**Hand-over after visit: chest of drawers for a period-furniture dealer**

The dealer furnishes restored town flats and wants a Biedermeier-style chest of drawers for linen and clothes: a shallow top drawer that passes for the cornice frieze, two deep bow-fronted drawers under it, black columns at the front corners, and warm polished wood elsewhere. They will take 40 a year.

**Place.** It stands in window alcoves 1,350 mm wide, under sills at 950 mm, and may come out 680 mm from the wall. Cleaners want 130 mm clear under the case. The flats are heated; timber there swings between 7 and 12% moisture, and drawers must not jam.

**Use**
- Folded linen is stacked 180 mm high in the deep drawers.
- Loads: 20 kg in each deep drawer, 8 kg in the top one, 50 kg on the top.
- Each drawer should open by two thirds of its length and not fall out.
- A deep drawer with 10 kg in it should open with 50 N.
- Every drawer locks, with one key for all. The top drawer shows no handle.

**Safety.** Families rent these flats. The chest must not tip with all drawers out, empty or full, and a 27 kg child hanging on one of them, even on carpet and before it is fixed to anything. American buyers also need a wall restraint to ASTM F3096 in the delivery.

**Handling.** Two people carry it upstairs, so the dealer asks for 75 kg empty. It will get dragged across floors.

**Money and maker.** The dealer pays 5,500 euros, which leaves us about 3,000 for materials and labour. The maker is a small cabinet shop with two bench joiners. They build their own jigs, but the budget covers only one set of bought-in special tooling for the whole piece.

## Design

## What the alcove and the child ask for

Two demands pull against each other. Drawers should open far, but a child on an open drawer is the worst load case. The top drawer projects furthest, so it sets the lever.

The height adds up as 198 mm to the lowest drawer level, two deep levels of 252, a frieze of 140 and a top of 18: 860 mm. Another deep level would give 1,112 mm and hit the sill. The base mouldings hang 151 mm above the floor.

The depth is 1 mm of top overhang, 46 of cove, 22 of drawer front, 475 of box, 16 of drawer back, 9 of closing stop, 18 of case back and 15 behind it for the wall straps: 602 mm. Longer boxes would fit, but add mass to a chest that must be carried.

The top is 1,216 mm wide, which leaves 67 mm for hands at each side of the alcove.

## Five choices that shape the case

| Question | Taken | Rejected, and why |
|---|---|---|
| Wide panels | cherry-faced plywood | Solid cherry: a 602 mm top moves 602 × 5% × 0.0025 = 7.5 mm and opens its mitred edges |
| Drawer travel | wooden runners, stop at 327 mm | Full-extension slides: the child's lever grows to 487 mm, so 27 × 9.81 × 0.487 = 129 Nm, while drawers and linen 148 mm further out leave about 27 of the estimated 133 Nm that hold the laden chest down |
| Case back | 18 mm plywood | 6 mm: about 5 kg less at 565 mm behind the toes costs 28 Nm |
| Bowed fronts | routed from a glued-up block | Bent laminate of even thickness: its ends slope by 12°, where the sides need a square shoulder |
| Stops for the frieze drawer | two, 20 mm from its sides | One in the middle: 150 N would bow the low back by 3 to 11 mm, depending on how firmly its ends hold, against a tongue only 5.5 mm deep |

## Keeping the chest on its feet

The foot caps, all four alike, reach 25 mm ahead of their legs, which puts the front toes 288 mm ahead of the chest's middle. At 327 mm travel the frieze drawer's edge is 627 mm ahead, so the child pulls with 27 × 9.81 × 0.339 = 90 Nm. I estimate the restoring moment at 145 Nm empty and 133 Nm laden. Leaning on carpet it is 118 against 96 Nm, and that case governs: the 6 mm back would leave 90.

The caps' reach makes the travel possible. Two thirds of a 491 mm box is 327 mm. With caps only 5 mm ahead of the legs, the laden chest's 130 kg would lose 130 × 9.81 × 0.020 = 26 Nm of the 118, the child would add 5 to the 96, and the chest would go over.

So far out, a child on a laden deep drawer also pushes each upper runner up with (265 × 387 + 284 × 137) / (2 × 126) = 560 N. Spread over 130 mm of its length, 55 mm from the case side, that bends it at 4.4 MPa across the grain, where beech bears about 7 (estimates, to be tested). With the child at one end of the front, one runner takes (265 × 335 + 284 × 137 / 2) / 126 = 860 N, or 6.7 MPa. That is too close, so ball-bearing slides must bear the child instead.

## Drawers that swell but do not jam

The drawer sides and backs are quarter-sawn pine. A 231 mm side grows 231 × 5% × 0.0015 = 1.7 mm; it has 3 mm above it. Side play is 1.5 mm in all, enough if stiles and drawer sides hold 8% moisture or more when the drawers are fitted; the joiners check this with a meter, and drier parts wait. Beech runners, 75 mm wide, carry the sides, and the upper ones also hold down the drawers below. Plywood dust boards between the runners shut each locked drawer off from the next.

The bottoms are 9 mm plywood. Under 20 kg a strip across the 475 mm depth sags 5 × 450 Pa × 0.475⁴ / (384 × 365) = 0.8 mm, with 12 mm of air below. Each bottom is glued into its drawer's back, because a hard pull against the stop would otherwise bow the back off the tongue.

A deep drawer shuts against two plywood blocks in the rear corners. They are sanded at fitting until the front stands flush, and keep its thin lower lip 1.5 mm off the divider.

## A frieze that opens by its key

The frieze front laps the case, and its cove returns round both ends to meet the side friezes. A pipe key, turned behind the lock's cover, cannot be withdrawn and becomes the handle. The bolts rise 8 mm across a 3 mm gap, so 5 mm engages.

Each deep drawer has two brass rings on M4 posts. At 150 N straight out on one ring the thread sees 150 / 8.8 = 17 MPa. Pulled down, 12 mm from the front, the ring bends the 4 mm shank at up to 150 × 12 / 6.3 = 286 MPa, near the yield of free-cutting brass, so a thicker shank must be worked out. A spacer inside each thin rosette takes the nut's clamping force.

## Columns, legs and the top

The columns stand on the base over the front legs, and carry the front of the frieze. Their plinths hide the front legs' bolts. Each 60 mm leg has a short tenon and an M8 bolt into a cross dowel. If one foot catches with 500 N while the chest is dragged, the joint sees 500 × 0.163 = 82 Nm, or about 2.7 kN in the bolt with the leg pivoting on its shoulder's edge. On the point of tipping, each front foot cap takes half of 157 kg, or 770 N, on its toe 25 mm ahead of the leg. Its grain therefore runs front to back, and its dowel holds it with 770 × 25 / 30 = 640 N.

Three beech struts stiffen the top, so that a brief load on it should not pinch the frieze drawer.

## What the shop makes, and from what

| Pieces | Material | Process, and what it asks |
|---|---|---|
| Top, bottom, sides | cherry-faced plywood | CNC router; inside corners keep the cutter's radius |
| Back, drawer bottoms, dust boards, guides, closing stops | plywood | routed or sawn; tongues of back and bottoms cut to gauge, so sheet tolerance does not reach the fit |
| Side friezes, frieze front | cherry | ball cutter; open cove of 80 mm radius |
| Dividers, rail, stiles, lippings, legs, plinths, capitals | cherry | sawn, routed, bored |
| Base rings, collars | cherry | turned |
| Column shafts; base mouldings and foot caps | maple, finished black | turned; profiled |
| Runners, kickers, struts, drawer stops | beech | sawn and grooved; running faces bare and waxed |
| Bow fronts, drawer sides and backs | pine | routed; one dovetail cutter, so tails are rounded to fill their sockets |
| Bow veneers | cherry, 1 mm | cut flat, pressed on |
| Rosettes, escutcheons | brass sheet, 0.5 mm | one die set for all seven mounts, 280 pressings a year |
| Posts, rings | brass | turned; bent from wire and silver-soldered |

The cost aim and the single tooling budget decide the common die. They also favour bought locks and two identical bowed dividers, though the lower one needs no bolt mortise.

Bought: locks with key, leg bolts and cross dowels, wooden dowels, screws, nails, spacers, washers, domed nuts, and wall straps to ASTM F3096.

## Closing the case from the ground up

1. Bolt and glue the legs to the bottom; add caps, mouldings and rail.
2. Glue sides, lower runners and bowed dividers together, add stiles and guides, and set this on the bottom.
3. Stand the columns and trap them with the top divider.
4. Fit friezes, top runners, dust boards, back and top, then kickers, closing stops and straps.
5. Build each drawer: fit front, brass and lock, add bottom and back, then glue on the sides.
6. Wax and insert the drawers, and screw on the outward stops from inside the open drawers. Their screws come out again to free a drawer.

## Verdict against the brief

| Target | Verdict |
|---|---|
| 1,350 wide, 950 high, 680 deep | Met: 1,216, 860 and 602 mm; 605 deep with the key in |
| 130 mm clear below | Met: 151 mm |
| Linen 180 mm high | Met: 201 mm under the outward stop |
| Drawers free from 7 to 12% moisture | Met by calculation, the drawers being fitted at 8% moisture or more: the deep sides use 1.7 of the 3 mm above them, but across the opening two 50 mm stiles and two 14 mm drawer sides grow 128 × 4% × 0.0025 = 1.3 of the 1.5 mm side play, and 1.6 if fitted at 7% |
| 20, 8 and 50 kg | Drawers to be tested; top missed under a lasting load: I estimate that 50 kg near the top's front edge sinks it 2.5 mm, over a 3 mm gap; left there, it creeps by some 60% more, to 4 mm, and pinches the frieze drawer, so the top needs a stiffer front strut or the drawer a larger gap |
| Two thirds open, retained | Opening met: 327 of 491 mm is two thirds, where 300 mm would be 61%; retention stays open until the slides' end stops take a jerk |
| 50 N with 10 kg | Missed near the stop: about 40 N at the start, 40 × (1 + 2 × 137 / 126) = 127 N there (estimates), the weight being 137 mm ahead of the edge that bears the sides and the back 126 mm behind it; all drawers need ball-bearing slides stopped at 327 mm, which cost width and weight |
| No tipping | To be tested; the estimates need plywood of at least 600 kg/m³ |
| Locks, one key, no handle on top drawer | Met as drawn: 5 mm of each bolt engages, one key fits all three locks, and it is the top drawer's only pull; a supplier must still confirm such locks with 110 and 65 mm from lip to pin |
| Wall restraint | Met: two straps |
| 75 kg | Missed: about 82 kg, to be weighed; the heavy back is the price of stability, the struts that of a stiff top; the dealer must be asked whether the drawers, about 25 kg, may go up separately |
| Dragging | To be tested |
| 3,000 euros | Not costed; common die, bought locks and shared parts serve it |

Also open: a deep drawer wants both hands and fresh wax, and may wedge if pulled by one ring, above all near its stop. A laden drawer jerked against its stop brings the top dovetails close to their strength. The slides must end the wedging, and their own end stops take the jerk, or a drawer may fall on someone's feet. Without its key the frieze drawer has nothing to pull.

The slides are not drawn yet in the model below. Next, all before release:

1. Redraw the drawers on slides that also bear the child, thicken the ring posts' shanks, and stiffen the top's front strut or enlarge the gap under it.
2. Redo the tipping sums, then test tipping, the jerk, the loads and dragging on a prototype.
3. Put the weight to the dealer, have a supplier confirm the locks, and cost materials and labour.

design.py (build123d, millimetres) builds the pieces and their assembly, and ends with product, the parts list, where each made piece names the folder of its shop programs. Its other words: bodies: what moves as one, the first standing still; joins: how the copies of a body hold; joints: a tree, each at 0 in the pose drawn; holds_by: the pair that keeps a setting, or hand, or load; stops: copies that meet at the end of a range; followers: pushed along until they touch; order: each copy with the way it comes from, and how far; show: about six seconds of the product at work; set: formed after fitting; slack: loose by nature, but captive; pushed: stays until it is moved on; carries: the load of its use; yearly: how many are made in a year; spec: the ratings, loads, sizes and flows of such a product; turn: leaves its place by turning. Part 1 of 2:

FILE: design.py
"""Biedermeier-style commode: a coved frieze drawer over two bow-front drawers, between ebonized columns."""
from functools import cache
from math import asin, cos, degrees, radians, sin, sqrt, tan

from build123d import *


# Case. X sizes are half widths, Y and Z sizes are places in the product.
HEIGHT, TOP_W, TOP_D, TOP_T, EASE = 860, 1216, 602, 18, 1.5
CASE_X, OPENING_X, SIDE_T = 560, 485, 25
LEDGE_Y, FRONT_Y, STILE_Y, REAR_Y = -264, -254, -202, 286
LEDGE_Z, SIDE_Z, BOTTOM_T, STILE_T, STILE_LIP = 188, 178, 25, 22, 6
RAIL_H, RAIL_PROUD, RAIL_R = 10, 5, 4
PITCH, FRIEZE_H, FLARE, COVE_R, COVE_LIP = 252, 140, 46, 80, 10
MOULD_Z, MOULD_OUT, MOULD_R, MOULD_UNDER_R, LIPPING = 151, 10, 8, 3, 4
INSIDE_X, BOTTOM_X, BOTTOM_Z = CASE_X - SIDE_T, CASE_X - LIPPING, LEDGE_Z - BOTTOM_T
LEVELS = [LEDGE_Z + RAIL_H + k * PITCH for k in range(3)]
FRIEZE_Z, TOP_Z, SIDE_Y = LEVELS[2], HEIGHT - TOP_T, STILE_Y + STILE_LIP
COVE_Z = FRIEZE_H - COVE_LIP - sqrt(COVE_R**2 - (COVE_R - FLARE) ** 2)

FIT, HOUSING, CORNER_R, RELIEF = 0.2, 7, 4.5, 18  # joints
HOUSED_X = INSIDE_X + HOUSING - FIT
CASE_BACK_T, BACK_TONGUE, BACK_GROOVE, PANEL_PLAY = 18, 8.5, 9, 1  # the thick back outweighs the open drawers
BACK_Y = REAR_Y - CASE_BACK_T
BACK_ROOM = 1.5  # over the back, so that the top can rise and sink with the friezes
FRAME_T, DIVIDER_Y, NOTCH_R = 18, -130, 6  # dividers
RUNNER_W, RUNNER_END, STUB_T, STUB_L = 75, BACK_Y - 3, 6.5, 10  # runners and their tenons
DUST_T, DUST_IN = 6, 5  # the dust boards are glued in the divider and float in the runners
GUIDE_W, GUIDE_L, GUIDE_H = INSIDE_X - OPENING_X, RUNNER_END - STILE_Y - STILE_T, 15  # it butts against the side
KICKER_W, KICKER_L, KICKER_H = 20, 490, 16  # it butts against the frieze
STRUT_W, STRUT_T, STRUT_YS = 75, KICKER_H - 1, (-225, -145, 190)  # they keep a laden top off the frieze drawer
STOP_W, STOP_T, STOP_L, STOP_SCREW_YS = 30, 12, 123, (-195, -165)  # outward stops
STOP_X = 485  # the frieze drawer has a stop next to each side, where its low back does not bow
STRAP_X, STRAP_Z, STRAP_W, STRAP_L, STRAP_T, STRAP_HOLES = 400, 820, 25, 200, 3, (12, 36)  # wall straps
FIX_D, FIX_CLEAR, FIX_PILOT, FIX_DEEP, STOP_SCREW_L = 4, 4.5, 2.8, 14, 25  # the screws of stops and straps
DOWEL_D, DOWEL_L, DOWEL_IN, DOWEL_YS = 8, 30, 11, (-150, 40, 230)
LOW_DOWEL_X, HIGH_DOWEL_X = 546, 551
SHORT_BORE, LONG_BORE = DOWEL_IN + 1, DOWEL_L - DOWEL_IN + 1

# Legs and columns
HANDS = (-1, 1)
LEG, LEG_X, LEG_YS, CAP, CAP_H, CAP_R = 60, 522, (-233, 226), 70, 20, 5
CAP_AHEAD = 20  # the foot caps reach forward, so that the open drawers do not tip the chest
LEGS = [(hand * LEG_X, y, 0) for y in LEG_YS for hand in HANDS]
TENON, TENON_L = 28, 8  # it locates the leg, and an M8 bolt into a cross dowel draws the shoulder tight
STUD_D, STUD_L, STUD_HOLE, STUD_DEEP, PAD_D, PAD_T = 8, 90, 9, 68, 24, 2  # that bolt and its ISO 7093 washer
CROSS_D, CROSS_L, CROSS_DOWN = 14, 30, 50
COLUMN_X, COLUMN_Y, PLINTH, PLINTH_H = 528, -233, 55, 76
BASE_D, BASE_H, BASE_R, BASE_NECK_D = 54, 10, 4, 45
COLLAR_D, COLLAR_H, COLLAR_R, CAPITAL, CAPITAL_H = 54, 10, 8, 58, 8
FOOT_D, NECK_D, BEAD_D, BEAD_R, BEAD_DOWN = 42, 35, 44, 2.5, 44
PEG_D, PEG_DOWN, PEG_IN = 16, 35, 10  # the shaft's round tenons
PLINTH_DOWELS, RECESS_D, RECESS_H = [(17, -15, 0), (17, 15, 0)], 26, 9  # the plinth covers the leg's bolt
PEG_UP = COLLAR_H + CAPITAL_H + PEG_IN
SHAFT_Z = LEDGE_Z + PLINTH_H + BASE_H
SHAFT_L = FRIEZE_Z - CAPITAL_H - COLLAR_H - SHAFT_Z

# Drawers. A drawer's origin is the middle of its front's inner face, at the level of its runners.
OPEN, BOW_R, GAP, FRONT_LIP, WALL_T, SHALLOW_H = 175, 2280, 2, 8, 14, 104
FRONT_T, VENEER, BACK_T, BOX_L, LAND_Y, PLAY = 22, 1, 16, 475, 49, 1.5
HEADROOM, TRAVEL = 3, 327  # room for the quarter-sawn boards to swell; the way out to the stop
STOP_Y = FRONT_Y + FRONT_T + BOX_L - TRAVEL  # where a drawer's back meets its stop
BLOCK_W, BLOCK_H, LIP_GAP = 70, 200, 1.5  # a deep drawer shuts against two corner blocks, its lip clear of the divider
BLOCK_T = BACK_Y - (FRONT_Y + FRONT_T + BOX_L + BACK_T)  # sanded at fitting, to set the front flush
PANEL_T, FLOOR_Z, TONGUE, GROOVE_IN, PANEL_IN = 9, 21, 6, 6, 5.5  # plywood bottoms, their tongues cut to gauge
GROOVE = (FLOOR_Z - TONGUE, FLOOR_Z + FIT)
TAIL_L, TAIL_T, PIN_W, PIN_EDGE, SLOPE, TAIL_R = 12, 12, 15, 3, 14, 7.5  # routed half-blind dovetails
DEEP_H, INNER_R, CORE_R, LIP_H = PITCH - FRAME_T - HEADROOM, BOW_R - FRONT_T, BOW_R - VENEER, FRAME_T - GAP
TAILS = {DEEP_H: 5, SHALLOW_H: 3}
DEEP_X, SHALLOW_X = OPENING_X - PLAY / 2, INSIDE_X - PLAY / 2
FRIEZE_Y, FRIEZE_TOP = FRONT_Y + FRONT_LIP, FRIEZE_H - FRAME_T - HEADROOM

# Brass
ROSE_R, RIM, BOSS_H, DISH_H, SHEET = 32, (28, 10), 5.5, 3.5, 0.5
SKIRT = 6  # how far the die runs on below the trimmed edge
FLOWER, DISH = [(5, BOSS_H), (15.5, DISH_H)], [(17.5, 5.2), (19.2, DISH_H), (24.5, DISH_H)]
ROSE_BLENDS = [3, 1.5, 1.5, 1.5, 2.5, 1.5]
PETALS, FLUTE_D, FLUTE_DEEP, FLUTE_RS = 18, 2.5, 0.6, (8.5, 13.5)
PULL_X, BALL_D, BALL_Z, POST_NECK_D, EYE_D, RING_R, WIRE_D = 295, 10, 12, 7, 5.5, 23, 4.5
POST_D, POST_PITCH, POST_L, POST_THREAD, POST_LEAD, POST_HOLE = 4, 0.7, 27, 9, 0.5, 4.5  # M4
WASHER_D, WASHER_T, WAVE_D, WAVE_T = 12, 1, 9, 0.5  # ISO 7093 and DIN 137
SPACER_D = 8  # inside the rosette, it takes the pull of the nut
KEYHOLE_D, KEYHOLE_W, KEY_UP, KEYHOLE_DOWN = 7, 4, 8, 12
NAIL_X, NAIL_D, NAIL_HOLE, LEAN, LEAN_OUT = 21.5, 1.4, 1.5, 10, 3.5
NAIL_PILOT, NAIL_DEEP, SADDLE_H = 1, 12, 2.5

# Half-mortise locks: the mortises have the sizes of the bought lock, whose origin is its key pin at the plate's back.
LOCK_W, LOCK_T, LOCK_X, DEEP_BACKSET, SHALLOW_BACKSET = 50, 10, 11, 110, 65
PLATE_W, PLATE_T, PLATE_DOWN, LOCK_DOWN, LIP_R = 72, 2, 24, 20, 1.8
BOLT_X, BOLT_Y, BOLT_W, BOLT_T, BOLT_DOWN, LUG, THROW = 20, -5, 20, 4, 18, 3, 8
STRIKE_W, STRIKE_T, STRIKE_DEEP = BOLT_W + 8, BOLT_T + 2, THROW + 1
BARREL_D, KEY_PIN_D, BIT_R, BIT_T, COVER_T, KEYWAY_W, KEYWAY_DOWN = 5, 3, 12.5, 2.5, 1.5, 5, 12
KEY_L, KEY_BOW = 72, (13, 10)
SCREW_SPAN, SCREW_EDGE, PILOT_D, PILOT_DEEP = 62, 14, 2, 17
STRIKE_AT = (BOLT_X, FRONT_Y + FRONT_T + BOLT_Y)
DEEP_KEY_Z, SHALLOW_KEY_Z = DEEP_H - DEEP_BACKSET, FRIEZE_TOP - SHALLOW_BACKSET

# Seats of the brass on the fronts, z outward
PULL_SEATS = [Pos(0, INNER_R, (DEEP_H - LIP_H) / 2) * Rot(0, 0, hand * degrees(asin(PULL_X / BOW_R)))
              * Pos(0, -BOW_R) * Rot(90, 0, 0) for hand in HANDS]
BOW_SEAT = Pos(0, -FRONT_T, DEEP_KEY_Z - KEY_UP) * Rot(90, 0, 0)
COVE_SEAT = (Pos(0, -FRONT_T - LEAN_OUT, SHALLOW_KEY_Z - KEY_UP * cos(radians(LEAN)) + BOSS_H / 2 * sin(radians(LEAN)))
             * Rot(90 + LEAN, 0, 0))
COVE_PLANE = Plane((0, -FRONT_T, -FRAME_T), x_dir=(0, -1, 0), z_dir=(-1, 0, 0))
SADDLE = COVE_SEAT.inverse() * COVE_PLANE.location * Pos(FIT / 2, 0)  # the cove, seen from its escutcheon
CUT, UPRIGHT = Mode.SUBTRACT, (Align.CENTER, Align.CENTER, Align.MIN)


def rect(u0, u1, v0, v1, r=0, mode=Mode.ADD):
    """A rectangle in the open sketch, from edge to edge."""
    with Locations(((u0 + u1) / 2, (v0 + v1) / 2)):
        if r:
            RectangleRounded(abs(u1 - u0), abs(v1 - v0), r, mode=mode)
        else:
            Rectangle(abs(u1 - u0), abs(v1 - v0), mode=mode)


def bores(places, d, depth):
    """Flat-bottomed holes from places on a face of the open part."""
    with Locations(*places):
        Cylinder(d / 2, 2 * depth, mode=CUT)


def dowel_row(xs, z):
    return [(x, y, z) for x in xs for y in DOWEL_YS]


def back_groove():
    """The two walls of the groove for the back's tongue."""
    return BACK_Y, BACK_Y + BACK_GROOVE + FIT


def plinth_dowels(z):
    return [(hand * (COLUMN_X + x), COLUMN_Y + y, z) for hand in HANDS for x, y, _ in PLINTH_DOWELS]


def stop_screws(z=0):
    return [(0, y, z) for y in STOP_SCREW_YS]


def strut_pilots():
    return [(hand * STOP_X, y - STRUT_YS[0], 0) for hand in HANDS for y in STOP_SCREW_YS]


def strap_screws(y):
    return [(hand * STRAP_X, y, STRAP_Z - down) for hand in HANDS for down in STRAP_HOLES]


def handed(part, hand):
    return part if hand > 0 else mirror(part, Plane.YZ)


def bowed(half, front, back, radius):
    """A plan with a bowed front edge."""
    with BuildSketch() as plan:
        with Locations((0, front + radius)):
            Circle(radius)
        rect(-half, half, front - 1, back, mode=Mode.INTERSECT)
    return plan.sketch


def cove_section(thickness, below=0, above=0):
    """The frieze's section, from the foot of its outer face."""
    with BuildSketch() as section:
        with BuildLine():
            lip, top = (FLARE, FRIEZE_H - COVE_LIP), FRIEZE_H - above
            Polyline((0, COVE_Z), (0, below), (-thickness, below), (-thickness, top), (FLARE, top), lip)
            RadiusArc((0, COVE_Z), lip, COVE_R)
        make_face()
    return section.sketch


# ---- Case

def make_top():
    with BuildPart() as top:
        Box(TOP_W - 2 * LIPPING, TOP_D - 2 * LIPPING, TOP_T, align=UPRIGHT)
        with BuildSketch():  # groove for the back
            rect(-HOUSED_X - CORNER_R, HOUSED_X + CORNER_R, *back_groove(), CORNER_R)
        extrude(amount=HOUSING, mode=CUT)
        with BuildSketch(), Locations(STRIKE_AT):
            SlotOverall(STRIKE_W, STRIKE_T)
        extrude(amount=STRIKE_DEEP, mode=CUT)
        bores(dowel_row((-HIGH_DOWEL_X, HIGH_DOWEL_X), 0), DOWEL_D, SHORT_BORE)
    return top.part


def make_lipping(length):
    """Mitred round the top, it covers the plies."""
    with BuildPart() as lipping:
        with BuildSketch(Plane.XZ) as section:
            rect(0, LIPPING, 0, TOP_T)
            fillet(section.vertices().group_by(Axis.X)[-1].sort_by(Axis.Y)[-1], EASE)
        extrude(amount=length / 2, both=True)
        for hand in HANDS:
            split(bisect_by=Plane((LIPPING, hand * length / 2, 0), z_dir=(1, -hand, 0)))
    return lipping.part


def make_bottom():
    with BuildPart() as bottom:
        with BuildSketch():
            rect(-BOTTOM_X, BOTTOM_X, LEDGE_Y, REAR_Y)
        extrude(amount=BOTTOM_T)
        with BuildSketch(Plane.XY.offset(BOTTOM_T)):  # rebates for the sides, run on under the stiles
            rect(INSIDE_X, CASE_X, SIDE_Y, REAR_Y)
            rect(INSIDE_X - RELIEF / 2, CASE_X + RELIEF, SIDE_Y, SIDE_Y + RELIEF, RELIEF / 2 - 0.5)
            mirror(about=Plane.YZ)
        extrude(amount=SIDE_Z - LEDGE_Z, mode=CUT)
        with BuildSketch(Plane.XY.offset(BOTTOM_T)):
            rect(-CASE_X, CASE_X, *back_groove())
        extrude(amount=-HOUSING, mode=CUT)
        with BuildSketch(), Locations(*LEGS):
            RectangleRounded(TENON, TENON, CORNER_R)
        extrude(amount=TENON_L + 1, mode=CUT)
        bores(LEGS, STUD_HOLE, BOTTOM_T)
        bores(dowel_row((-LOW_DOWEL_X, LOW_DOWEL_X), SIDE_Z - BOTTOM_Z), DOWEL_D, SHORT_BORE)
        bores(plinth_dowels(BOTTOM_T), DOWEL_D, SHORT_BORE)
    return bottom.part


def make_side(hand):
    height = FRIEZE_Z - SIDE_Z
    with BuildPart() as side:
        with BuildSketch(Plane.YZ):
            rect(SIDE_Y, REAR_Y, 0, height)
        extrude(amount=SIDE_T)
        with BuildSketch(Plane.YZ):  # grooves for back and runners
            rect(*back_groove(), 0, height)
            for z in LEVELS[:2]:
                rect(SIDE_Y, BACK_Y, z - SIDE_Z, z - SIDE_Z + FRAME_T + FIT)
        extrude(amount=HOUSING, mode=CUT)
        bores(dowel_row([LOW_DOWEL_X - INSIDE_X], 0) + dowel_row([HIGH_DOWEL_X - INSIDE_X], height), DOWEL_D, LONG_BORE)
    return handed(side.part, hand)


def make_frieze(hand):
    with BuildPart() as frieze:
        with BuildSketch(Plane.XZ.offset(-REAR_Y)):
            with Locations((SIDE_T, 0)):
                add(cove_section(SIDE_T))
            rect(0, HOUSING, 0, FRAME_T + FIT, mode=CUT)
        extrude(amount=REAR_Y - FRIEZE_Y)
        with BuildSketch(Plane.YZ):
            rect(*back_groove(), 0, FRIEZE_H)
        extrude(amount=HOUSING, mode=CUT)
        for z in (0, FRIEZE_H):
            bores(dowel_row([HIGH_DOWEL_X - INSIDE_X], z), DOWEL_D, LONG_BORE)
    return handed(frieze.part, hand)


def make_stile():
    """The side is glued into its rebate, and its lip covers the plies."""
    with BuildPart() as stile:
        with BuildSketch():
            rect(0, INSIDE_X - OPENING_X, 0, STILE_T)
            rect(0, CASE_X - OPENING_X, 0, STILE_LIP)
        extrude(amount=(FRIEZE_Z - LEDGE_Z) / 2, both=True)
    return stile.part


def make_back():  # its tongue is cut to gauge and eased, to slide down the grooves
    half, top, tongue = INSIDE_X - PANEL_PLAY, TOP_Z - BACK_ROOM, HOUSING - FIT
    with BuildPart() as back:
        with BuildSketch(Plane.XZ):
            rect(-half - tongue, half + tongue, LEDGE_Z - tongue, top + tongue)
        extrude(amount=-BACK_TONGUE)
        fillet(back.edges().group_by(Axis.Y)[-1], EASE)
        with BuildSketch(Plane.XZ):
            rect(-half, half, LEDGE_Z, top)
        extrude(amount=-CASE_BACK_T)
        bores([Pos(at) * Rot(90, 0, 0) for at in strap_screws(CASE_BACK_T)], FIX_PILOT, FIX_DEEP)
    return back.part


def divider_joints():
    """The bolt's mortise, the pilots for the stop, and the groove for the runners' tenons and the dust board."""
    with BuildPart(mode=Mode.PRIVATE) as waste:
        with BuildSketch(), Locations(STRIKE_AT):
            SlotOverall(STRIKE_W, STRIKE_T)
        extrude(amount=STRIKE_DEEP)
        with Locations(*stop_screws()):
            Cylinder(FIX_PILOT / 2, FIX_DEEP, align=UPRIGHT)
        with Locations((0, DIVIDER_Y, FRAME_T / 2)):
            Box(2 * CASE_X, 2 * (STUB_L + 1), STUB_T)
    return waste.part


def make_top_divider():
    with BuildPart() as divider:
        with BuildSketch():
            rect(-HOUSED_X, HOUSED_X, FRIEZE_Y, DIVIDER_Y)
        extrude(amount=FRAME_T)
        add(divider_joints(), mode=CUT)
        bores([(hand * COLUMN_X, COLUMN_Y, 0) for hand in HANDS], PEG_D, PEG_IN + 1)
    return divider.part


def make_bowed_divider():  # set back behind the lip of the front above it
    with BuildPart() as divider:
        with BuildSketch() as plan:
            add(bowed(OPENING_X - NOTCH_R, FRIEZE_Y + LIP_GAP, DIVIDER_Y, BOW_R - FRONT_LIP - LIP_GAP))
            rect(-HOUSED_X, HOUSED_X, STILE_Y + STILE_T, DIVIDER_Y)
            fillet(plan.vertices().group_by(Axis.Y)[1].sort_by(Axis.X)[1:3], NOTCH_R)
        extrude(amount=FRAME_T)
        add(divider_joints(), mode=CUT)  # both are alike, so the lower one takes no bolt or stop
    return divider.part


def make_runner():  # the upper four are also the kickers of the drawers below
    with BuildPart() as runner:
        with BuildSketch(Plane.YZ):
            rect(0, RUNNER_END - DIVIDER_Y, -FRAME_T / 2, FRAME_T / 2)
            Rectangle(2 * STUB_L, STUB_T - FIT)
        extrude(amount=RUNNER_W / 2, both=True)
        with BuildSketch(Plane.XZ), Locations((-RUNNER_W / 2, 0)):
            Rectangle(2 * (DUST_IN + PANEL_PLAY), STUB_T)
        extrude(amount=TOP_D, both=True, mode=CUT)
    return runner.part


def make_dust_board():  # it shuts a locked drawer off from the one above
    half = HOUSED_X - RUNNER_W + DUST_IN
    with BuildPart() as board:
        with BuildSketch():
            rect(-half, half, DIVIDER_Y - STUB_L, RUNNER_END)
        extrude(amount=DUST_T)
    return board.part


def make_strip(width, length, height):  # guide, kicker or closing stop
    with BuildPart() as strip:
        Box(width, length, height, align=(Align.CENTER, Align.MAX, Align.MIN))
    return strip.part


def make_strut():  # all three are alike, and the front one takes the frieze drawer's stops
    with BuildPart() as strut:
        Box(2 * (INSIDE_X - KICKER_W - FIT), STRUT_W, STRUT_T, align=(Align.CENTER, Align.MIN, Align.MIN))
        bores(strut_pilots(), FIX_PILOT, STRUT_T)
    return strut.part


def make_stop():  # screwed on from inside the open drawer, it catches that drawer's back
    with BuildPart() as stop:
        with BuildSketch():
            rect(-STOP_W / 2, STOP_W / 2, STOP_Y - STOP_L, STOP_Y)
        extrude(amount=-STOP_T)
        with Locations(*[Pos(at) * Rot(180, 0, 0) for at in stop_screws(-STOP_T)]):
            CounterSinkHole(FIX_CLEAR / 2, FIX_D, counter_sink_angle=90)
    return stop.part


def make_bowed_rail():
    with BuildPart() as rail:
        extrude(bowed(OPENING_X - FIT, FRONT_Y - RAIL_PROUD, STILE_Y + STILE_T, BOW_R + RAIL_PROUD), RAIL_H)
        fillet(rail.edges().filter_by(GeomType.CIRCLE).sort_by(Axis.Z)[-1], RAIL_R)
    return rail.part


def moulding_section():
    """The base moulding, from the foot of its glue face; its lipping covers the bottom's edge."""
    with BuildSketch() as section:
        rect(0, LIPPING + MOULD_OUT, 0, SIDE_Z - MOULD_Z)
        fillet(section.vertices().group_by(Axis.X)[-1].sort_by(Axis.Y)[-1], MOULD_R)
        fillet(section.vertices().group_by(Axis.X)[-1].sort_by(Axis.Y)[0], MOULD_UNDER_R)
        rect(0, LIPPING, 0, LEDGE_Z - MOULD_Z)
    return section.sketch


def make_front_moulding():
    with BuildPart() as moulding:
        with BuildSketch(Plane.XZ):
            add(moulding_section())
        extrude(amount=CASE_X + MOULD_OUT, both=True)
        for hand in HANDS:
            split(bisect_by=Plane((0, hand * BOTTOM_X, 0), z_dir=(1, -hand, 0)))
    return moulding.part


def make_side_moulding(hand):
    with BuildPart() as moulding:
        with BuildSketch(Plane.XZ.offset(-REAR_Y)):
            add(moulding_section())
        extrude(amount=TOP_D)
        split(bisect_by=Plane((0, LEDGE_Y, 0), z_dir=(1, 1, 0)))
        with BuildSketch(Plane.YZ):  # the lipping ends at the side
            rect(SIDE_Y, REAR_Y, SIDE_Z - MOULD_Z, LEDGE_Z - MOULD_Z)
        extrude(amount=LIPPING, mode=CUT)
    return handed(moulding.part, hand)

# ---- Legs and columns

def make_leg():
    with BuildPart() as leg:
        with BuildSketch():
            RectangleRounded(LEG, LEG, EASE)
        extrude(amount=CAP_H - BOTTOM_Z)
        with BuildSketch():
            RectangleRounded(TENON - FIT, TENON - FIT, CORNER_R)
        extrude(amount=TENON_L)
        bores([(0, 0, 0)], STUD_HOLE, STUD_DEEP)
        bores([Pos(0, LEG / 2, -CROSS_DOWN) * Rot(90, 0, 0)], CROSS_D, (LEG + CROSS_L) / 2)
        bores([(0, 0, CAP_H - BOTTOM_Z)], DOWEL_D, LONG_BORE)
    return leg.part


def make_foot_cap():  # its grain runs front to back
    with BuildPart() as cap:
        with Locations((0, -CAP_AHEAD / 2)):
            Box(CAP, CAP + CAP_AHEAD, CAP_H, align=UPRIGHT)
        fillet(cap.edges().group_by(Axis.Z)[-1], CAP_R)
        bores([(0, 0, CAP_H)], DOWEL_D, SHORT_BORE)
    return cap.part


def make_plinth():
    with BuildPart() as plinth:
        with BuildSketch():
            RectangleRounded(PLINTH, PLINTH, EASE)
        extrude(amount=PLINTH_H)
        bores([(0, 0, PLINTH_H)], PEG_D, PEG_DOWN - BASE_H + 1)
        bores(PLINTH_DOWELS, DOWEL_D, LONG_BORE)
        bores([(LEG_X - COLUMN_X, 0, 0)], RECESS_D, RECESS_H)
    return plinth.part

def make_base_ring():
    with BuildPart() as ring:
        with BuildSketch(Plane.XZ):
            rect(PEG_D / 2, BASE_NECK_D / 2, 0, BASE_H)
            rect(PEG_D / 2, BASE_D / 2 - BASE_R, 0, 2 * BASE_R)
            with Locations((BASE_D / 2 - BASE_R, BASE_R)):
                Circle(BASE_R)
        revolve()
    return ring.part


def make_shaft():
    with BuildPart() as shaft:
        bead_z = SHAFT_L - BEAD_DOWN
        with BuildSketch(Plane.XZ):
            Polygon((0, 0), (FOOT_D / 2, 0), (NECK_D / 2, bead_z - BEAD_R), (NECK_D / 2, SHAFT_L), (0, SHAFT_L), align=None)
            rect(0, (PEG_D - FIT / 2) / 2, -PEG_DOWN, SHAFT_L + PEG_UP)
            with Locations((NECK_D / 2, bead_z)):
                SlotOverall(BEAD_D - NECK_D, 2 * BEAD_R)
        revolve()
    return shaft.part


def make_collar():
    with BuildPart() as collar:
        Cylinder(COLLAR_D / 2, COLLAR_H, align=UPRIGHT)
        fillet(collar.edges().sort_by(Axis.Z)[0], COLLAR_R)
        Hole(PEG_D / 2)
    return collar.part


def make_capital():
    with BuildPart() as capital:
        Box(CAPITAL, CAPITAL, CAPITAL_H, align=UPRIGHT)
        Hole(PEG_D / 2)
    return capital.part


# ---- Drawers

def pin_heights(height):
    """The middles of the dovetail pins, the half pins at the edges included."""
    return [PIN_EDGE + k * (height - 2 * PIN_EDGE) / TAILS[height] for k in range(TAILS[height] + 1)]


def tail_tips(height, play=0):
    """Lower and upper z of each tail at its tip, where it is widest; with play, of its socket's floor."""
    pins, neck = pin_heights(height), (PIN_W - play) / 2 - TAIL_L * tan(radians(SLOPE))
    return [(low + neck, high - neck) for low, high in zip(pins, pins[1:])]


def tails(half, height, shoulder_y, play=0):
    """The tails at a drawer's right front corner, run on outward; their inner faces are rounded like the sockets' ends."""
    tips = Plane.XZ.offset(TAIL_L - shoulder_y)
    with BuildPart(mode=Mode.PRIVATE) as row:
        with BuildSketch(tips) as ends:
            for low, high in tail_tips(height, play):
                rect(half - TAIL_T, half + PIN_W, low, high, TAIL_R)
        for end in ends.faces():
            extrude(tips * -end, TAIL_L, taper=SLOPE)
    return row.part


def sockets(half, height, face_y=0):
    with BuildPart(mode=Mode.PRIVATE) as waste:
        add(tails(half, height, face_y, FIT))
        mirror(about=Plane.YZ)
    return waste.part


def lock_screws(top, key_z=0):
    """The four screws of a lock's plate, as x and z."""
    return [(LOCK_X + hand * SCREW_SPAN / 2, z) for z in (key_z - PLATE_DOWN + SCREW_EDGE, top - SCREW_EDGE) for hand in HANDS]


def keyway():
    """The keyhole in the wood, from the key's axis."""
    with BuildSketch(mode=Mode.PRIVATE) as hole:
        Circle(KEYHOLE_D / 2)
        with Locations((0, -KEYWAY_DOWN / 2)):
            SlotCenterToCenter(KEYWAY_DOWN, KEYWAY_W, rotation=90)
    return hole.sketch


def lock_mortise(key_z, top):
    with BuildPart(mode=Mode.PRIVATE) as waste:
        for width, down, depth in ((PLATE_W, PLATE_DOWN, PLATE_T), (LOCK_W, LOCK_DOWN, LOCK_T + FIT)):
            with BuildSketch(Plane.XZ):
                rect(LOCK_X - width / 2 - FIT, LOCK_X + width / 2 + FIT, key_z - down - FIT, top + 2 * CORNER_R, CORNER_R)
            extrude(amount=depth, both=True)
        with BuildSketch(Plane.XZ):  # seat for the lip
            rect(LOCK_X - PLATE_W / 2 - FIT, LOCK_X + PLATE_W / 2 + FIT, top - PLATE_T, top + PLATE_T, LIP_R)
        extrude(amount=LOCK_T + FIT)
        with BuildSketch(Plane.XZ), Locations((0, key_z)):
            add(keyway())
        extrude(amount=FRONT_T + FLARE)
        with BuildSketch(Plane.XZ), Locations(*lock_screws(top, key_z)):
            Circle(PILOT_D / 2)
        extrude(amount=PILOT_DEEP)
    return waste.part


def nail_holes(seat, below=0):
    return [seat * Pos(hand * NAIL_X, 0, -below) for hand in HANDS]


def bow_plan(outer, inner):
    """The plan of a layer of the bow, between two radii."""
    with BuildSketch(mode=Mode.PRIVATE) as plan:
        add(bowed(DEEP_X, INNER_R - outer, LAND_Y, outer))
        with Locations((0, INNER_R)):
            Circle(inner, mode=CUT)
    return plan.sketch


def make_bow_front():
    """The core, routed from a glued-up block; its grain runs round the drawer like that of the sides."""
    with BuildPart() as front:
        extrude(bow_plan(CORE_R, INNER_R), DEEP_H)
        extrude(bow_plan(CORE_R, BOW_R - FRONT_LIP), -LIP_H)  # the lip laps the divider
        with Locations((0, INNER_R, GROOVE[0])):
            Cylinder(INNER_R + GROOVE_IN, TONGUE + FIT, align=UPRIGHT, mode=CUT)
        add(sockets(DEEP_X, DEEP_H, LAND_Y), mode=CUT)
        add(lock_mortise(DEEP_KEY_Z, DEEP_H), mode=CUT)
        bores(PULL_SEATS, POST_HOLE, POST_L)
        bores(nail_holes(BOW_SEAT), NAIL_PILOT, NAIL_DEEP)
    return front.part


def make_bow_veneer():
    """Leaves with upright grain, jointed side by side and pressed onto the core."""
    with BuildPart() as veneer:
        extrude(Pos(0, 0, -LIP_H) * bow_plan(BOW_R, CORE_R), DEEP_H + LIP_H)
        with BuildSketch(Plane.XZ), Locations((0, DEEP_KEY_Z)):
            add(keyway())
        extrude(amount=FRONT_T, mode=CUT)
        bores(PULL_SEATS, POST_HOLE, POST_L)
        bores(nail_holes(BOW_SEAT), NAIL_HOLE, NAIL_DEEP)
    return veneer.part


def make_frieze_front():
    with BuildPart() as front:
        with BuildSketch(COVE_PLANE):
            add(cove_section(FRONT_LIP, GAP, HEADROOM))
        extrude(amount=CASE_X + FLARE, both=True)
        with BuildSketch(Plane.XZ):  # the cove returns round both ends
            with Locations((CASE_X, -FRAME_T)):
                add(cove_section(CASE_X, GAP, HEADROOM))
            mirror(about=Plane.YZ)
        extrude(amount=FRONT_T + FLARE, mode=Mode.INTERSECT)
        with BuildSketch(Plane.XZ):
            rect(-SHALLOW_X, SHALLOW_X, 0, FRIEZE_TOP)
        extrude(amount=FRONT_T - FRONT_LIP)
        with BuildSketch(Plane.XZ):
            rect(-SHALLOW_X, SHALLOW_X, *GROOVE)
        extrude(amount=GROOVE_IN, mode=CUT)
        add(sockets(SHALLOW_X, SHALLOW_H), mode=CUT)
        add(lock_mortise(SHALLOW_KEY_Z, FRIEZE_TOP), mode=CUT)
        bores(nail_holes(COVE_SEAT, SADDLE_H), NAIL_PILOT, NAIL_DEEP)
    return front.part


def make_drawer_side(length, height):
    """Alike at both ends, so that it serves left and right; the length is that between its shoulders."""
    with BuildPart() as side:
        add(tails(0, height, -length / 2))
        split(bisect_by=Plane.YZ, keep=Keep.BOTTOM)
        mirror(about=Plane.XZ)
        with BuildSketch(Plane.YZ):
            rect(-length / 2, length / 2, 0, height)
        extrude(amount=-WALL_T)
        with BuildSketch(Plane.YZ.offset(-WALL_T)):
            rect(-length, length, *GROOVE)
        extrude(amount=GROOVE_IN, mode=CUT)
    return side.part


def make_drawer_back(half, height):
    with BuildPart() as back:
        with BuildSketch(Plane.YZ):
            rect(-BACK_T, 0, 0, height)
            rect(-GROOVE_IN, 0, *GROOVE, mode=CUT)
        extrude(amount=half, both=True)
        add(sockets(half, height), mode=CUT)
    return back.part


def make_deep_bottom():
    with BuildPart() as bottom:
        for lap, depth in ((PANEL_IN, TONGUE), (-PANEL_PLAY, PANEL_T)):
            extrude(bowed(DEEP_X - WALL_T + lap, -lap, BOX_L + lap, INNER_R + lap), -depth)
    return bottom.part


def make_shallow_bottom():
    with BuildPart() as bottom:
        for lap, depth in ((PANEL_IN, TONGUE), (-PANEL_PLAY, PANEL_T)):
            with BuildSketch(), Locations((0, BOX_L / 2)):
                Rectangle(2 * (SHALLOW_X - WALL_T + lap), BOX_L + 2 * lap)
            extrude(amount=-depth)
    return bottom.part


# ---- Brass

@cache
def relief(under=0):
    """The solid beneath a mount's face, or beneath its back: flower, bead, dish and raised rim, the skirt run on."""
    (r0, z0), (r1, z1), (crest_r, crest_z) = *FLOWER, RIM
    hem = (ROSE_R + (ROSE_R - crest_r) * SKIRT / crest_z, -SKIRT)
    inner, outer = (Vector(r, 0, z0 + (z1 - z0) * (r - r0) / (r1 - r0) + FLUTE_D / 2 - FLUTE_DEEP) for r in FLUTE_RS)
    with BuildPart(mode=Mode.PRIVATE) as flute:
        with BuildSketch(Plane((inner + outer) / 2, x_dir=outer - inner, z_dir=(0, 1, 0))):
            SlotCenterToCenter((outer - inner).length, FLUTE_D + 2 * under)
            split(bisect_by=Plane.XZ)
        revolve(axis=Axis(inner, outer - inner))
    with BuildPart(mode=Mode.PRIVATE) as form:
        with BuildSketch(Plane.XZ):
            with BuildLine():
                FilletPolyline((0, BOSS_H), *FLOWER, *DISH, RIM, hem, radius=ROSE_BLENDS)
                Polyline(hem, (-hem[0], -SKIRT), (-hem[0], BOSS_H), (0, BOSS_H))
            make_face()
            offset(amount=-under)
            split(bisect_by=Plane.YZ)
        revolve()
        with PolarLocations(0, PETALS, 180 / PETALS):
            add(flute.part, mode=CUT)
    return form.part


@cache
def pressing():
    """Embossed sheet; one die serves all seven mounts."""
    return relief() - relief(SHEET)


def escutcheon_holes():
    with BuildSketch(mode=Mode.PRIVATE) as holes:
        with Locations((0, KEY_UP)):
            Circle(KEYHOLE_D / 2)
        with Locations((0, (KEY_UP - KEYHOLE_DOWN) / 2)):
            SlotOverall(KEY_UP + KEYHOLE_DOWN, KEYHOLE_W, rotation=90)
        with Locations((-NAIL_X, 0), (NAIL_X, 0)):
            Circle(NAIL_HOLE / 2)
    return holes.sketch


def make_rosette():
    with BuildPart() as rosette:
        add(pressing())
        split(bisect_by=Plane.XY)
        Hole(POST_HOLE / 2)
    return rosette.part


def make_escutcheon():
    with BuildPart() as escutcheon:
        add(pressing())
        split(bisect_by=Plane.XY)
        extrude(escutcheon_holes(), BOSS_H, mode=CUT)
    return escutcheon.part


def make_frieze_escutcheon():
    """It leans with the cove, and its skirt is trimmed to fit it."""
    with BuildPart() as escutcheon:
        add(pressing())
        with BuildSketch(Plane(SADDLE)):
            add(cove_section(CASE_X))
        extrude(amount=2 * ROSE_R, both=True, mode=CUT)
        extrude(escutcheon_holes(), BOSS_H, mode=CUT)
    return escutcheon.part


def make_post():
    with BuildPart() as post:
        with BuildSketch(Plane.XZ):
            with Locations((0, BALL_Z)):
                Circle(BALL_D / 2)
            split(bisect_by=Plane.YZ)
            rect(0, POST_NECK_D / 2, BOSS_H, BALL_Z)
            rect(0, POST_D / 2, -POST_L, BOSS_H)
        revolve()
        chamfer(post.edges().sort_by(Axis.Z)[0], POST_LEAD)
        with Locations((0, 0, BALL_Z)):
            Cylinder(EYE_D / 2, 2 * BALL_D, rotation=(0, 90, 0), mode=CUT)
    return post.part


def make_ring():
    """Closed through the post's eye at the origin, its butt silver-soldered."""
    with BuildPart() as ring:
        with Locations((0, -RING_R)):
            Torus(RING_R, WIRE_D / 2)
    return ring.part


# ---- Bought

def make_lock(backset):
    with BuildPart() as lock:
        for width, down, depth in ((PLATE_W, PLATE_DOWN, PLATE_T), (LOCK_W, LOCK_DOWN, LOCK_T)):
            with BuildSketch(Plane.XZ) as outline:
                rect(LOCK_X - width / 2, LOCK_X + width / 2, -down, backset)
                fillet(outline.vertices().group_by(Axis.Y)[0], CORNER_R)
            extrude(amount=depth)
        with BuildSketch(Plane.XZ) as lip:  # the plate is folded over the case, flush with the drawer's top edge
            rect(LOCK_X - PLATE_W / 2, LOCK_X + PLATE_W / 2, backset - PLATE_T, backset)
            fillet(lip.vertices().group_by(Axis.Y)[0], LIP_R)
        extrude(amount=LOCK_T)
        with BuildSketch(Plane.XZ.offset(PLATE_T)):  # room for the key's bit
            Circle(BIT_R + 0.5)
        extrude(amount=LOCK_T - PLATE_T - COVER_T, mode=CUT)
        with BuildSketch(Plane.XZ.offset(LOCK_T)):  # keyhole
            Circle((BARREL_D + FIT) / 2)
            rect(-BIT_T / 2 - FIT, BIT_T / 2 + FIT, -BIT_R - FIT, 0)
        extrude(amount=-COVER_T, mode=CUT)
        with BuildSketch(Plane.XZ.offset(-BOLT_Y)), Locations((BOLT_X, 0)):  # the bolt's way, and its stops
            rect(-(BOLT_W + FIT) / 2, (BOLT_W + FIT) / 2, -BOLT_DOWN, backset)
            rect(0, BOLT_W / 2 + LUG + FIT, -BOLT_DOWN, THROW)
        extrude(amount=(BOLT_T + FIT) / 2, both=True, mode=CUT)
        with BuildSketch(Plane.XZ):
            Circle(KEY_PIN_D / 2)
        extrude(amount=LOCK_T + 2)
        with Locations(*[Pos(x, 0, z) * Rot(-90, 0, 0) for x, z in lock_screws(backset)]):
            CounterSinkHole(1.6, 3, counter_sink_angle=90)
    return lock.part


def make_bolt(backset):
    edge = BOLT_X - BOLT_W / 2
    reach = sqrt(BIT_R**2 - edge**2)  # where the bit enters and leaves the talon
    with BuildPart() as bolt:
        with BuildSketch(Plane.XZ.offset(-BOLT_Y)):
            rect(edge, edge + BOLT_W, -BOLT_DOWN, backset)
            rect(edge, edge + BOLT_W + LUG, -BOLT_DOWN, 0)
            rect(edge, BIT_R + 1, -reach - FIT / 2, reach - THROW + FIT / 2, mode=CUT)
        extrude(amount=BOLT_T / 2, both=True)
    return bolt.part


def make_key():
    """Turned a quarter, its bit lies behind the lock's cover and the key is the drawer's handle."""
    tip, (wide, deep) = PLATE_T + FIT, KEY_BOW
    with BuildPart() as key:
        with BuildSketch(Plane.XZ.offset(tip)):
            Circle(BIT_R)
            rect(-BIT_R, 0, -BIT_T / 2, BIT_T / 2, mode=Mode.INTERSECT)
        extrude(amount=LOCK_T - COVER_T - FIT - tip)
        with BuildSketch(Plane.XZ.offset(tip)):
            Circle(BARREL_D / 2)
        extrude(amount=KEY_L - 2 * deep - tip)
        with Locations((0, 2 * deep - KEY_L + 1, 0)):
            Sphere(BARREL_D / 2 + 1, rotation=(90, 0, 0))
        with BuildSketch(), Locations((0, deep - KEY_L)):
            Ellipse(wide, deep)
            Ellipse(wide - 3, deep - 3, mode=CUT)
        extrude(amount=BIT_T / 2, both=True)
        bores([Rot(90, 0, 0)], KEY_PIN_D + FIT / 2, LOCK_T + 3)
    return key.part


def make_dowel():
    with BuildPart() as dowel:
        Cylinder((DOWEL_D - FIT / 2) / 2, DOWEL_L, align=UPRIGHT)
        chamfer(dowel.edges().filter_by(GeomType.CIRCLE), 1)
    return dowel.part


def make_nail(length):
    with BuildPart() as nail:
        Sphere(1.5, arc_size1=0, align=UPRIGHT)
        with Locations((0, 0, -length)):
            Cylinder(NAIL_D / 2, length, align=UPRIGHT)
    return nail.part


def make_screw(d, length):  # countersunk wood screw
    with BuildPart() as screw:
        with BuildSketch(Plane.XZ):
            Polygon((0, 0), (0, -length), (0.1, -length), (d / 2, 1.2 * d - length), (d / 2, -d / 2), (d, 0), align=None)
        revolve()
    return screw.part


def make_stop_screw():
    with BuildPart() as screw:
        add(make_screw(FIX_D, STOP_SCREW_L))
        with BuildSketch():
            RegularPolygon(1.95, 6)
        extrude(amount=-1.8, mode=CUT)
    return screw.part


def make_washer(d, thickness, bore=4.3):
    with BuildPart() as washer:
        Cylinder(d / 2, thickness, align=UPRIGHT)
        Hole(bore / 2)
    return washer.part


def make_leg_bolt():  # ISO 4017 M8
    with BuildPart() as bolt:
        with BuildSketch():
            RegularPolygon(6.5, 6, major_radius=False)
        extrude(amount=5.3)
        with BuildSketch():
            Circle(STUD_D / 2)
        extrude(amount=-STUD_L)
    return bolt.part


def make_cross_dowel():  # M8
    with BuildPart() as dowel:
        Cylinder((CROSS_D - FIT) / 2, CROSS_L, rotation=(90, 0, 0))
        Hole(STUD_D / 2)
    return dowel.part


def make_strap():
    """Webbing between two eye plates; it hangs down the back until its free end is screwed to the wall."""
    with BuildPart() as strap:
        with BuildSketch():
            rect(-STRAP_W / 2, STRAP_W / 2, 0, STRAP_L, CORNER_R)
        extrude(amount=STRAP_T)
        with BuildSketch(Plane.XY.offset(STRAP_T)):
            rect(-STRAP_W, STRAP_W, sum(STRAP_HOLES), STRAP_L - STRAP_W)
        extrude(amount=-STRAP_T / 2, mode=CUT)
        with Locations(*[(0, y, STRAP_T) for y in (*STRAP_HOLES, STRAP_L - STRAP_W / 2)]):
            CounterSinkHole(FIX_CLEAR / 2, FIX_D, counter_sink_angle=90)
    return strap.part


def make_nut():  # DIN 1587 M4: its dome keeps the thread off the linen
    with BuildPart() as nut:
        Cylinder(3.3, 8, align=UPRIGHT)
        fillet(nut.edges().sort_by(Axis.Z)[-1], 3.2)
        with BuildSketch():
            RegularPolygon(3.5, 6, major_radius=False)
        extrude(amount=3.2)
        bores([(0, 0, 0)], POST_D, 4.8)
    return nut.part


# Places in the product; pairs run left, right, and drawers from the lowest up
DRAWERS = [Pos(0, FRONT_Y + FRONT_T - out, z + FRAME_T) for z, out in zip(LEVELS, (0, 0, OPEN))]
DEEP, SHALLOW = DRAWERS[:2], DRAWERS[2]
PULLS = [drawer * seat for drawer in DEEP for seat in PULL_SEATS]
LOCKS = [drawer * Pos(0, 0, z) for drawer, z in zip(DRAWERS, (DEEP_KEY_Z, DEEP_KEY_Z, SHALLOW_KEY_Z))]
BACKSETS = (DEEP_BACKSET, DEEP_BACKSET, SHALLOW_BACKSET)
STOPS = [Pos(0, 0, z) for z in LEVELS[1:]] + [Pos(hand * STOP_X, 0, TOP_Z - STRUT_T) for hand in HANDS]


def pair(x, y, z):
    """A place on the right, and the same turned round on the left."""
    return [Pos(-x, y, z) * Rot(0, 0, 180), Pos(x, y, z)]


if __name__ == "__main__":
    stile, divider, runner, strut = make_stile(), make_bowed_divider(), make_runner(), make_strut()
    guide, kicker = make_strip(GUIDE_W, GUIDE_L, GUIDE_H), make_strip(KICKER_W, KICKER_L, KICKER_H)
    leg, cap, block = make_leg(), make_foot_cap(), make_strip(BLOCK_W, BLOCK_T, BLOCK_H)
    long_lipping, short_lipping, dust_board, stop = make_lipping(TOP_W), make_lipping(TOP_D), make_dust_board(), make_stop()

    leg_bolt, leg_washer, cross_dowel = make_leg_bolt(), make_washer(PAD_D, PAD_T, 8.4), make_cross_dowel()
    strap, strap_screw, stop_screw = make_strap(), make_screw(FIX_D, 16), make_stop_screw()
    plinth, base_ring, shaft, collar, capital = make_plinth(), make_base_ring(), make_shaft(), make_collar(), make_capital()
    bow_front, veneer = make_bow_front(), make_bow_veneer()
    deep_back, deep_bottom = make_drawer_back(DEEP_X, DEEP_H), make_deep_bottom()
    deep_side, shallow_side = make_drawer_side(BOX_L - LAND_Y, DEEP_H), make_drawer_side(BOX_L, SHALLOW_H)
    rosette, escutcheon, post, ring = make_rosette(), make_escutcheon(), make_post(), make_ring()
    lock, bolt, dowel = make_lock(DEEP_BACKSET), make_bolt(DEEP_BACKSET), make_dowel()
    nail, long_nail, screw, nut = make_nail(12), make_nail(16), make_screw(3, 16), make_nut()
    washer, wave_washer = make_washer(WASHER_D, WASHER_T), make_washer(WAVE_D, WAVE_T)
    spacer = make_washer(SPACER_D, BOSS_H - SHEET)

    dowels = [*dowel_row((-LOW_DOWEL_X, LOW_DOWEL_X), SIDE_Z - DOWEL_IN),
              *dowel_row((-HIGH_DOWEL_X, HIGH_DOWEL_X), FRIEZE_Z - DOWEL_L / 2),
              *dowel_row((-HIGH_DOWEL_X, HIGH_DOWEL_X), TOP_Z + DOWEL_IN - DOWEL_L),
              *[(x, y, CAP_H - DOWEL_IN) for x, y, _ in LEGS], *plinth_dowels(LEDGE_Z - DOWEL_IN)]
    rear, floor = Pos(0, BOX_L, 0) * Rot(0, 0, 180), Pos(0, 0, FLOOR_Z)
    assembly = Compound(children=[
        Pos(0, 0, BOTTOM_Z) * make_bottom(),  # Bottom-1
        Pos(0, 0, TOP_Z) * make_top(),  # Top-1
        *[Rot(0, 0, turn) * Pos(TOP_D / 2 - LIPPING, 0, TOP_Z) * long_lipping for turn in (-90, 90)],  # Long lipping
        *[at * short_lipping for at in pair(TOP_W / 2 - LIPPING, 0, TOP_Z)],  # Short lipping
        Pos(-INSIDE_X, 0, SIDE_Z) * make_side(-1),  # Left side-1
        Pos(INSIDE_X, 0, SIDE_Z) * make_side(1),  # Right side-1
        Pos(-INSIDE_X, 0, FRIEZE_Z) * make_frieze(-1),  # Left frieze-1
        Pos(INSIDE_X, 0, FRIEZE_Z) * make_frieze(1),  # Right frieze-1
        Pos(-OPENING_X, STILE_Y, (LEDGE_Z + FRIEZE_Z) / 2) * Rot(0, 180, 0) * stile,  # Stile-1
        Pos(OPENING_X, STILE_Y, (LEDGE_Z + FRIEZE_Z) / 2) * stile,  # Stile-2
        Pos(0, BACK_Y, 0) * make_back(),  # Back-1
        *[Pos(hand * STRAP_X, REAR_Y, STRAP_Z) * Rot(-90, 0, 0) * strap for hand in HANDS],  # Wall strap
        *[Pos(at) * Rot(-90, 0, 0) * strap_screw for at in strap_screws(REAR_Y + STRAP_T)],  # Strap screw
        Pos(0, 0, FRIEZE_Z) * make_top_divider(),  # Top divider-1
        *[Pos(0, 0, z) * divider for z in LEVELS[:2]],  # Bowed divider
        *[Pos(hand * (INSIDE_X + HOUSING - RUNNER_W / 2), DIVIDER_Y, z + FRAME_T / 2) * Rot(0, 90 - 90 * hand, 0) * runner for z in LEVELS for hand in HANDS],  # Runner
        *[Pos(0, 0, z + (FRAME_T - STUB_T) / 2) * dust_board for z in LEVELS[1:]],  # Dust board
        *[Pos(hand * (OPENING_X + GUIDE_W / 2), RUNNER_END, z + FRAME_T) * guide for z in LEVELS[:2] for hand in HANDS],  # Guide
        *[Pos(hand * (INSIDE_X - BLOCK_W / 2), BACK_Y, z + FRAME_T + GUIDE_H) * block for z in LEVELS[:2] for hand in HANDS],  # Closing stop
        *[Pos(hand * (INSIDE_X - KICKER_W / 2), RUNNER_END, TOP_Z - KICKER_H) * kicker for hand in HANDS],  # Kicker
        *[Pos(0, y, TOP_Z - STRUT_T) * strut for y in STRUT_YS],  # Top strut
        *[at * stop for at in STOPS],  # Drawer stop
        *[at * Pos(hole) * Rot(180, 0, 0) * stop_screw for at in STOPS for hole in stop_screws(-STOP_T)],  # Stop screw
        Pos(0, 0, LEDGE_Z) * make_bowed_rail(),  # Bowed rail-1
        Pos(0, LEDGE_Y, MOULD_Z) * Rot(0, 0, -90) * make_front_moulding(),  # Front moulding-1
        Pos(-BOTTOM_X, 0, MOULD_Z) * make_side_moulding(-1),  # Left moulding-1
        Pos(BOTTOM_X, 0, MOULD_Z) * make_side_moulding(1),  # Right moulding-1
        *[Pos(x, y, BOTTOM_Z) * leg for x, y, _ in LEGS],  # Leg
        *[Pos(x, y, BOTTOM_Z - CROSS_DOWN) * cross_dowel for x, y, _ in LEGS],  # Cross dowel
        *[Pos(x, y, LEDGE_Z) * leg_washer for x, y, _ in LEGS],  # Leg washer
        *[Pos(x, y, LEDGE_Z + PAD_T) * leg_bolt for x, y, _ in LEGS],  # Leg bolt
        *[Pos(at) * cap for at in LEGS],  # Foot cap
        *[at * plinth for at in pair(COLUMN_X, COLUMN_Y, LEDGE_Z)],  # Plinth
        *[at * base_ring for at in pair(COLUMN_X, COLUMN_Y, SHAFT_Z - BASE_H)],  # Base ring
        *[at * shaft for at in pair(COLUMN_X, COLUMN_Y, SHAFT_Z)],  # Column shaft
        *[at * collar for at in pair(COLUMN_X, COLUMN_Y, SHAFT_Z + SHAFT_L)],  # Collar
        *[at * capital for at in pair(COLUMN_X, COLUMN_Y, FRIEZE_Z - CAPITAL_H)],  # Capital
        *[Pos(at) * dowel for at in dowels],  # Dowel
        *[drawer * bow_front for drawer in DEEP],  # Bow front
        *[drawer * veneer for drawer in DEEP],  # Bow veneer
        *[drawer * at * deep_side for drawer in DEEP for at in pair(DEEP_X, (BOX_L + LAND_Y) / 2, 0)],  # Deep side
        *[drawer * rear * deep_back for drawer in DEEP],  # Deep back
        *[drawer * floor * deep_bottom for drawer in DEEP],  # Deep bottom
        SHALLOW * make_frieze_front(),  # Frieze front-1
        *[SHALLOW * at * shallow_side for at in pair(SHALLOW_X, BOX_L / 2, 0)],  # Shallow side
        SHALLOW * rear * make_drawer_back(SHALLOW_X, SHALLOW_H),  # Shallow back-1
        SHALLOW * floor * make_shallow_bottom(),  # Shallow bottom-1
        *[at * spacer for at in PULLS],  # Spacer
        *[at * rosette for at in PULLS],  # Rosette
        *[at * post for at in PULLS],  # Post
        *[at * Pos(0, 0, BALL_Z) * ring for at in PULLS],  # Ring
        *[at * Pos(0, 0, -FRONT_T - WASHER_T) * washer for at in PULLS],  # Washer
        *[at * Pos(0, 0, -FRONT_T - WASHER_T - WAVE_T) * wave_washer for at in PULLS],  # Wave washer
        *[at * Pos(0, 0, -FRONT_T - WASHER_T - WAVE_T) * Rot(180, 0, 0) * nut for at in PULLS],  # Nut
        *[drawer * BOW_SEAT * escutcheon for drawer in DEEP],  # Escutcheon
        SHALLOW * COVE_SEAT * make_frieze_escutcheon(),  # Frieze escutcheon-1
        *[drawer * BOW_SEAT * at * nail for drawer in DEEP for at in pair(NAIL_X, 0, DISH_H)],  # Nail
        *[SHALLOW * COVE_SEAT * at * long_nail for at in pair(NAIL_X, 0, DISH_H)],  # Long nail
        *[at * lock for at in LOCKS[:2]],  # Lock
        *[at * bolt for at in LOCKS[:2]],  # Lock bolt
        LOCKS[2] * make_lock(SHALLOW_BACKSET),  # Frieze lock-1
        LOCKS[2] * make_bolt(SHALLOW_BACKSET),  # Frieze lock bolt-1
        LOCKS[2] * make_key(),  # Key-1
        *[at * Pos(x, 0, z) * Rot(-90, 0, 0) * screw for at, top in zip(LOCKS, BACKSETS) for x, z in lock_screws(top)],  # Lock screw
    ])


def copies(name, *numbers):
    return [f"{name}-{n}" for n in numbers]


def made(material, finish, *names):
    return {name: {"folder": name.lower().replace(" ", "_"), "material": material, "finish": finish} for name in names}


def glued(one, *others):
    return [[one, other, "glue"] for other in others]


def put(names, way, travel):
    return {"put": [names] if isinstance(names, str) else names, "from": list(way), "travel": travel}


LEFT, RIGHT, AHEAD, BEHIND, BELOW, ABOVE = (-1, 0, 0), (1, 0, 0), (0, -1, 0), (0, 1, 0), (0, 0, -1), (0, 0, 1)
DIVIDERS = [*copies("Bowed divider", 1, 2), "Top divider-1"]


def flank_joins(n, hand):
    """The glue joints of the case's left (1) or right (2) flank."""
    side, frieze, row = f"{hand} side-1", f"{hand} frieze-1", range(3 * n - 2, 3 * n + 1)
    low, middle, high = (copies("Dowel", *[first + k for k in row]) for first in (0, 6, 12))
    under_plinth, runners, guides = copies("Dowel", 21 + 2 * n, 22 + 2 * n), copies("Runner", n, n + 2, n + 4), copies("Guide", n, n + 2)
    return [*glued("Bottom-1", side, f"{hand} moulding-1", f"Plinth-{n}", *under_plinth, *low),
            *glued(side, frieze, "Back-1", f"Stile-{n}", *DIVIDERS, *runners, *guides, *low, *middle),
            *glued(frieze, f"Kicker-{n}", runners[-1], *middle, *high),  # the top runner is glued into the frieze's rebate
            *glued("Top-1", frieze, f"Kicker-{n}", f"Long lipping-{n}", f"Short lipping-{n}", *high),
            *glued("Top divider-1", f"Capital-{n}"),
            *[join for block in copies("Closing stop", n, n + 2) for join in glued(block, side, "Back-1")],
            *[[runner, other, "glue"] for others in (DIVIDERS, guides) for runner, other in zip(runners, others)],
            *glued(f"Plinth-{n}", *under_plinth),
            *glued(f"Column shaft-{n}", f"Plinth-{n}", f"Base ring-{n}", f"Collar-{n}", f"Capital-{n}", "Top divider-1")]


def screws_of(n):
    return copies("Lock screw", *range(4 * n - 3, 4 * n + 1))


def deep_drawer_steps(n):
    both = (2 * n - 1, 2 * n)
    steps = [{"put": [f"Bow front-{n}"]}, put(f"Bow veneer-{n}", AHEAD, 80),
             put(f"Escutcheon-{n}", AHEAD, 30), put(copies("Nail", *both), AHEAD, 30),
             put([f"Lock-{n}", f"Lock bolt-{n}"], BEHIND, 80), put(screws_of(n), BEHIND, 80)]
    for k in both:
        out = Plane(PULLS[k - 1]).z_dir
        steps += [put(f"Spacer-{k}", out, 50), put(f"Rosette-{k}", out, 50),
                  {"group": f"pull {k}", "steps": [{"put": [f"Post-{k}"]}, put(f"Ring-{k}", BELOW, 30)]},
                  put(f"@pull {k}", out, 80), *[put(f"{name}-{k}", -out, 60) for name in ("Washer", "Wave washer", "Nut")]]
    return steps + [put(f"Deep bottom-{n}", BEHIND, 80), put(f"Deep back-{n}", BEHIND, 30),
                    put(f"Deep side-{both[0]}", LEFT, 30), put(f"Deep side-{both[1]}", RIGHT, 30)]


def deep_drawer_body(n):
    return ([f"{name}-{n}" for name in ("Bow front", "Bow veneer", "Deep back", "Deep bottom", "Escutcheon", "Lock")]
            + [f"{name}-{k}" for name in ("Deep side", "Spacer", "Rosette", "Post", "Washer", "Wave washer", "Nut", "Nail")
               for k in (2 * n - 1, 2 * n)] + screws_of(n))


def stop_steps(n, drawer, out):
    """A stop goes on from inside its drawer."""
    opened = {"aside": {copy: [0, -out, 0] for copy in drawer}}
    return [{"put": names, "path": [[0, 0, -30], [0, -reach, 0], [0, 0, 400]], **opened}
            for names, reach in (([f"Drawer stop-{n}"], 270), (copies("Stop screw", 2 * n - 1, 2 * n), 200))]


DEEP_LOCK, SHALLOW_LOCK = ({"bought": f"half-mortise drawer lock with sprung bolt, {backset} mm lip to pin",
                            "material": "mild steel S235", "finish": "brass"} for backset in (DEEP_BACKSET, SHALLOW_BACKSET))
FOUR = (1, 2, 3, 4)
FRIEZE_DRAWER = ["Frieze front-1", *copies("Shallow side", 1, 2), "Shallow back-1", "Shallow bottom-1", "Frieze lock-1",
                 "Frieze escutcheon-1", *copies("Long nail", 1, 2), *screws_of(3)]
LOCK_UNITS = {"lower": ["Lock bolt-1", "Lock-1"], "upper": ["Lock bolt-2", "Lock-2"], "frieze": ["Frieze lock bolt-1", "Frieze lock-1"]}
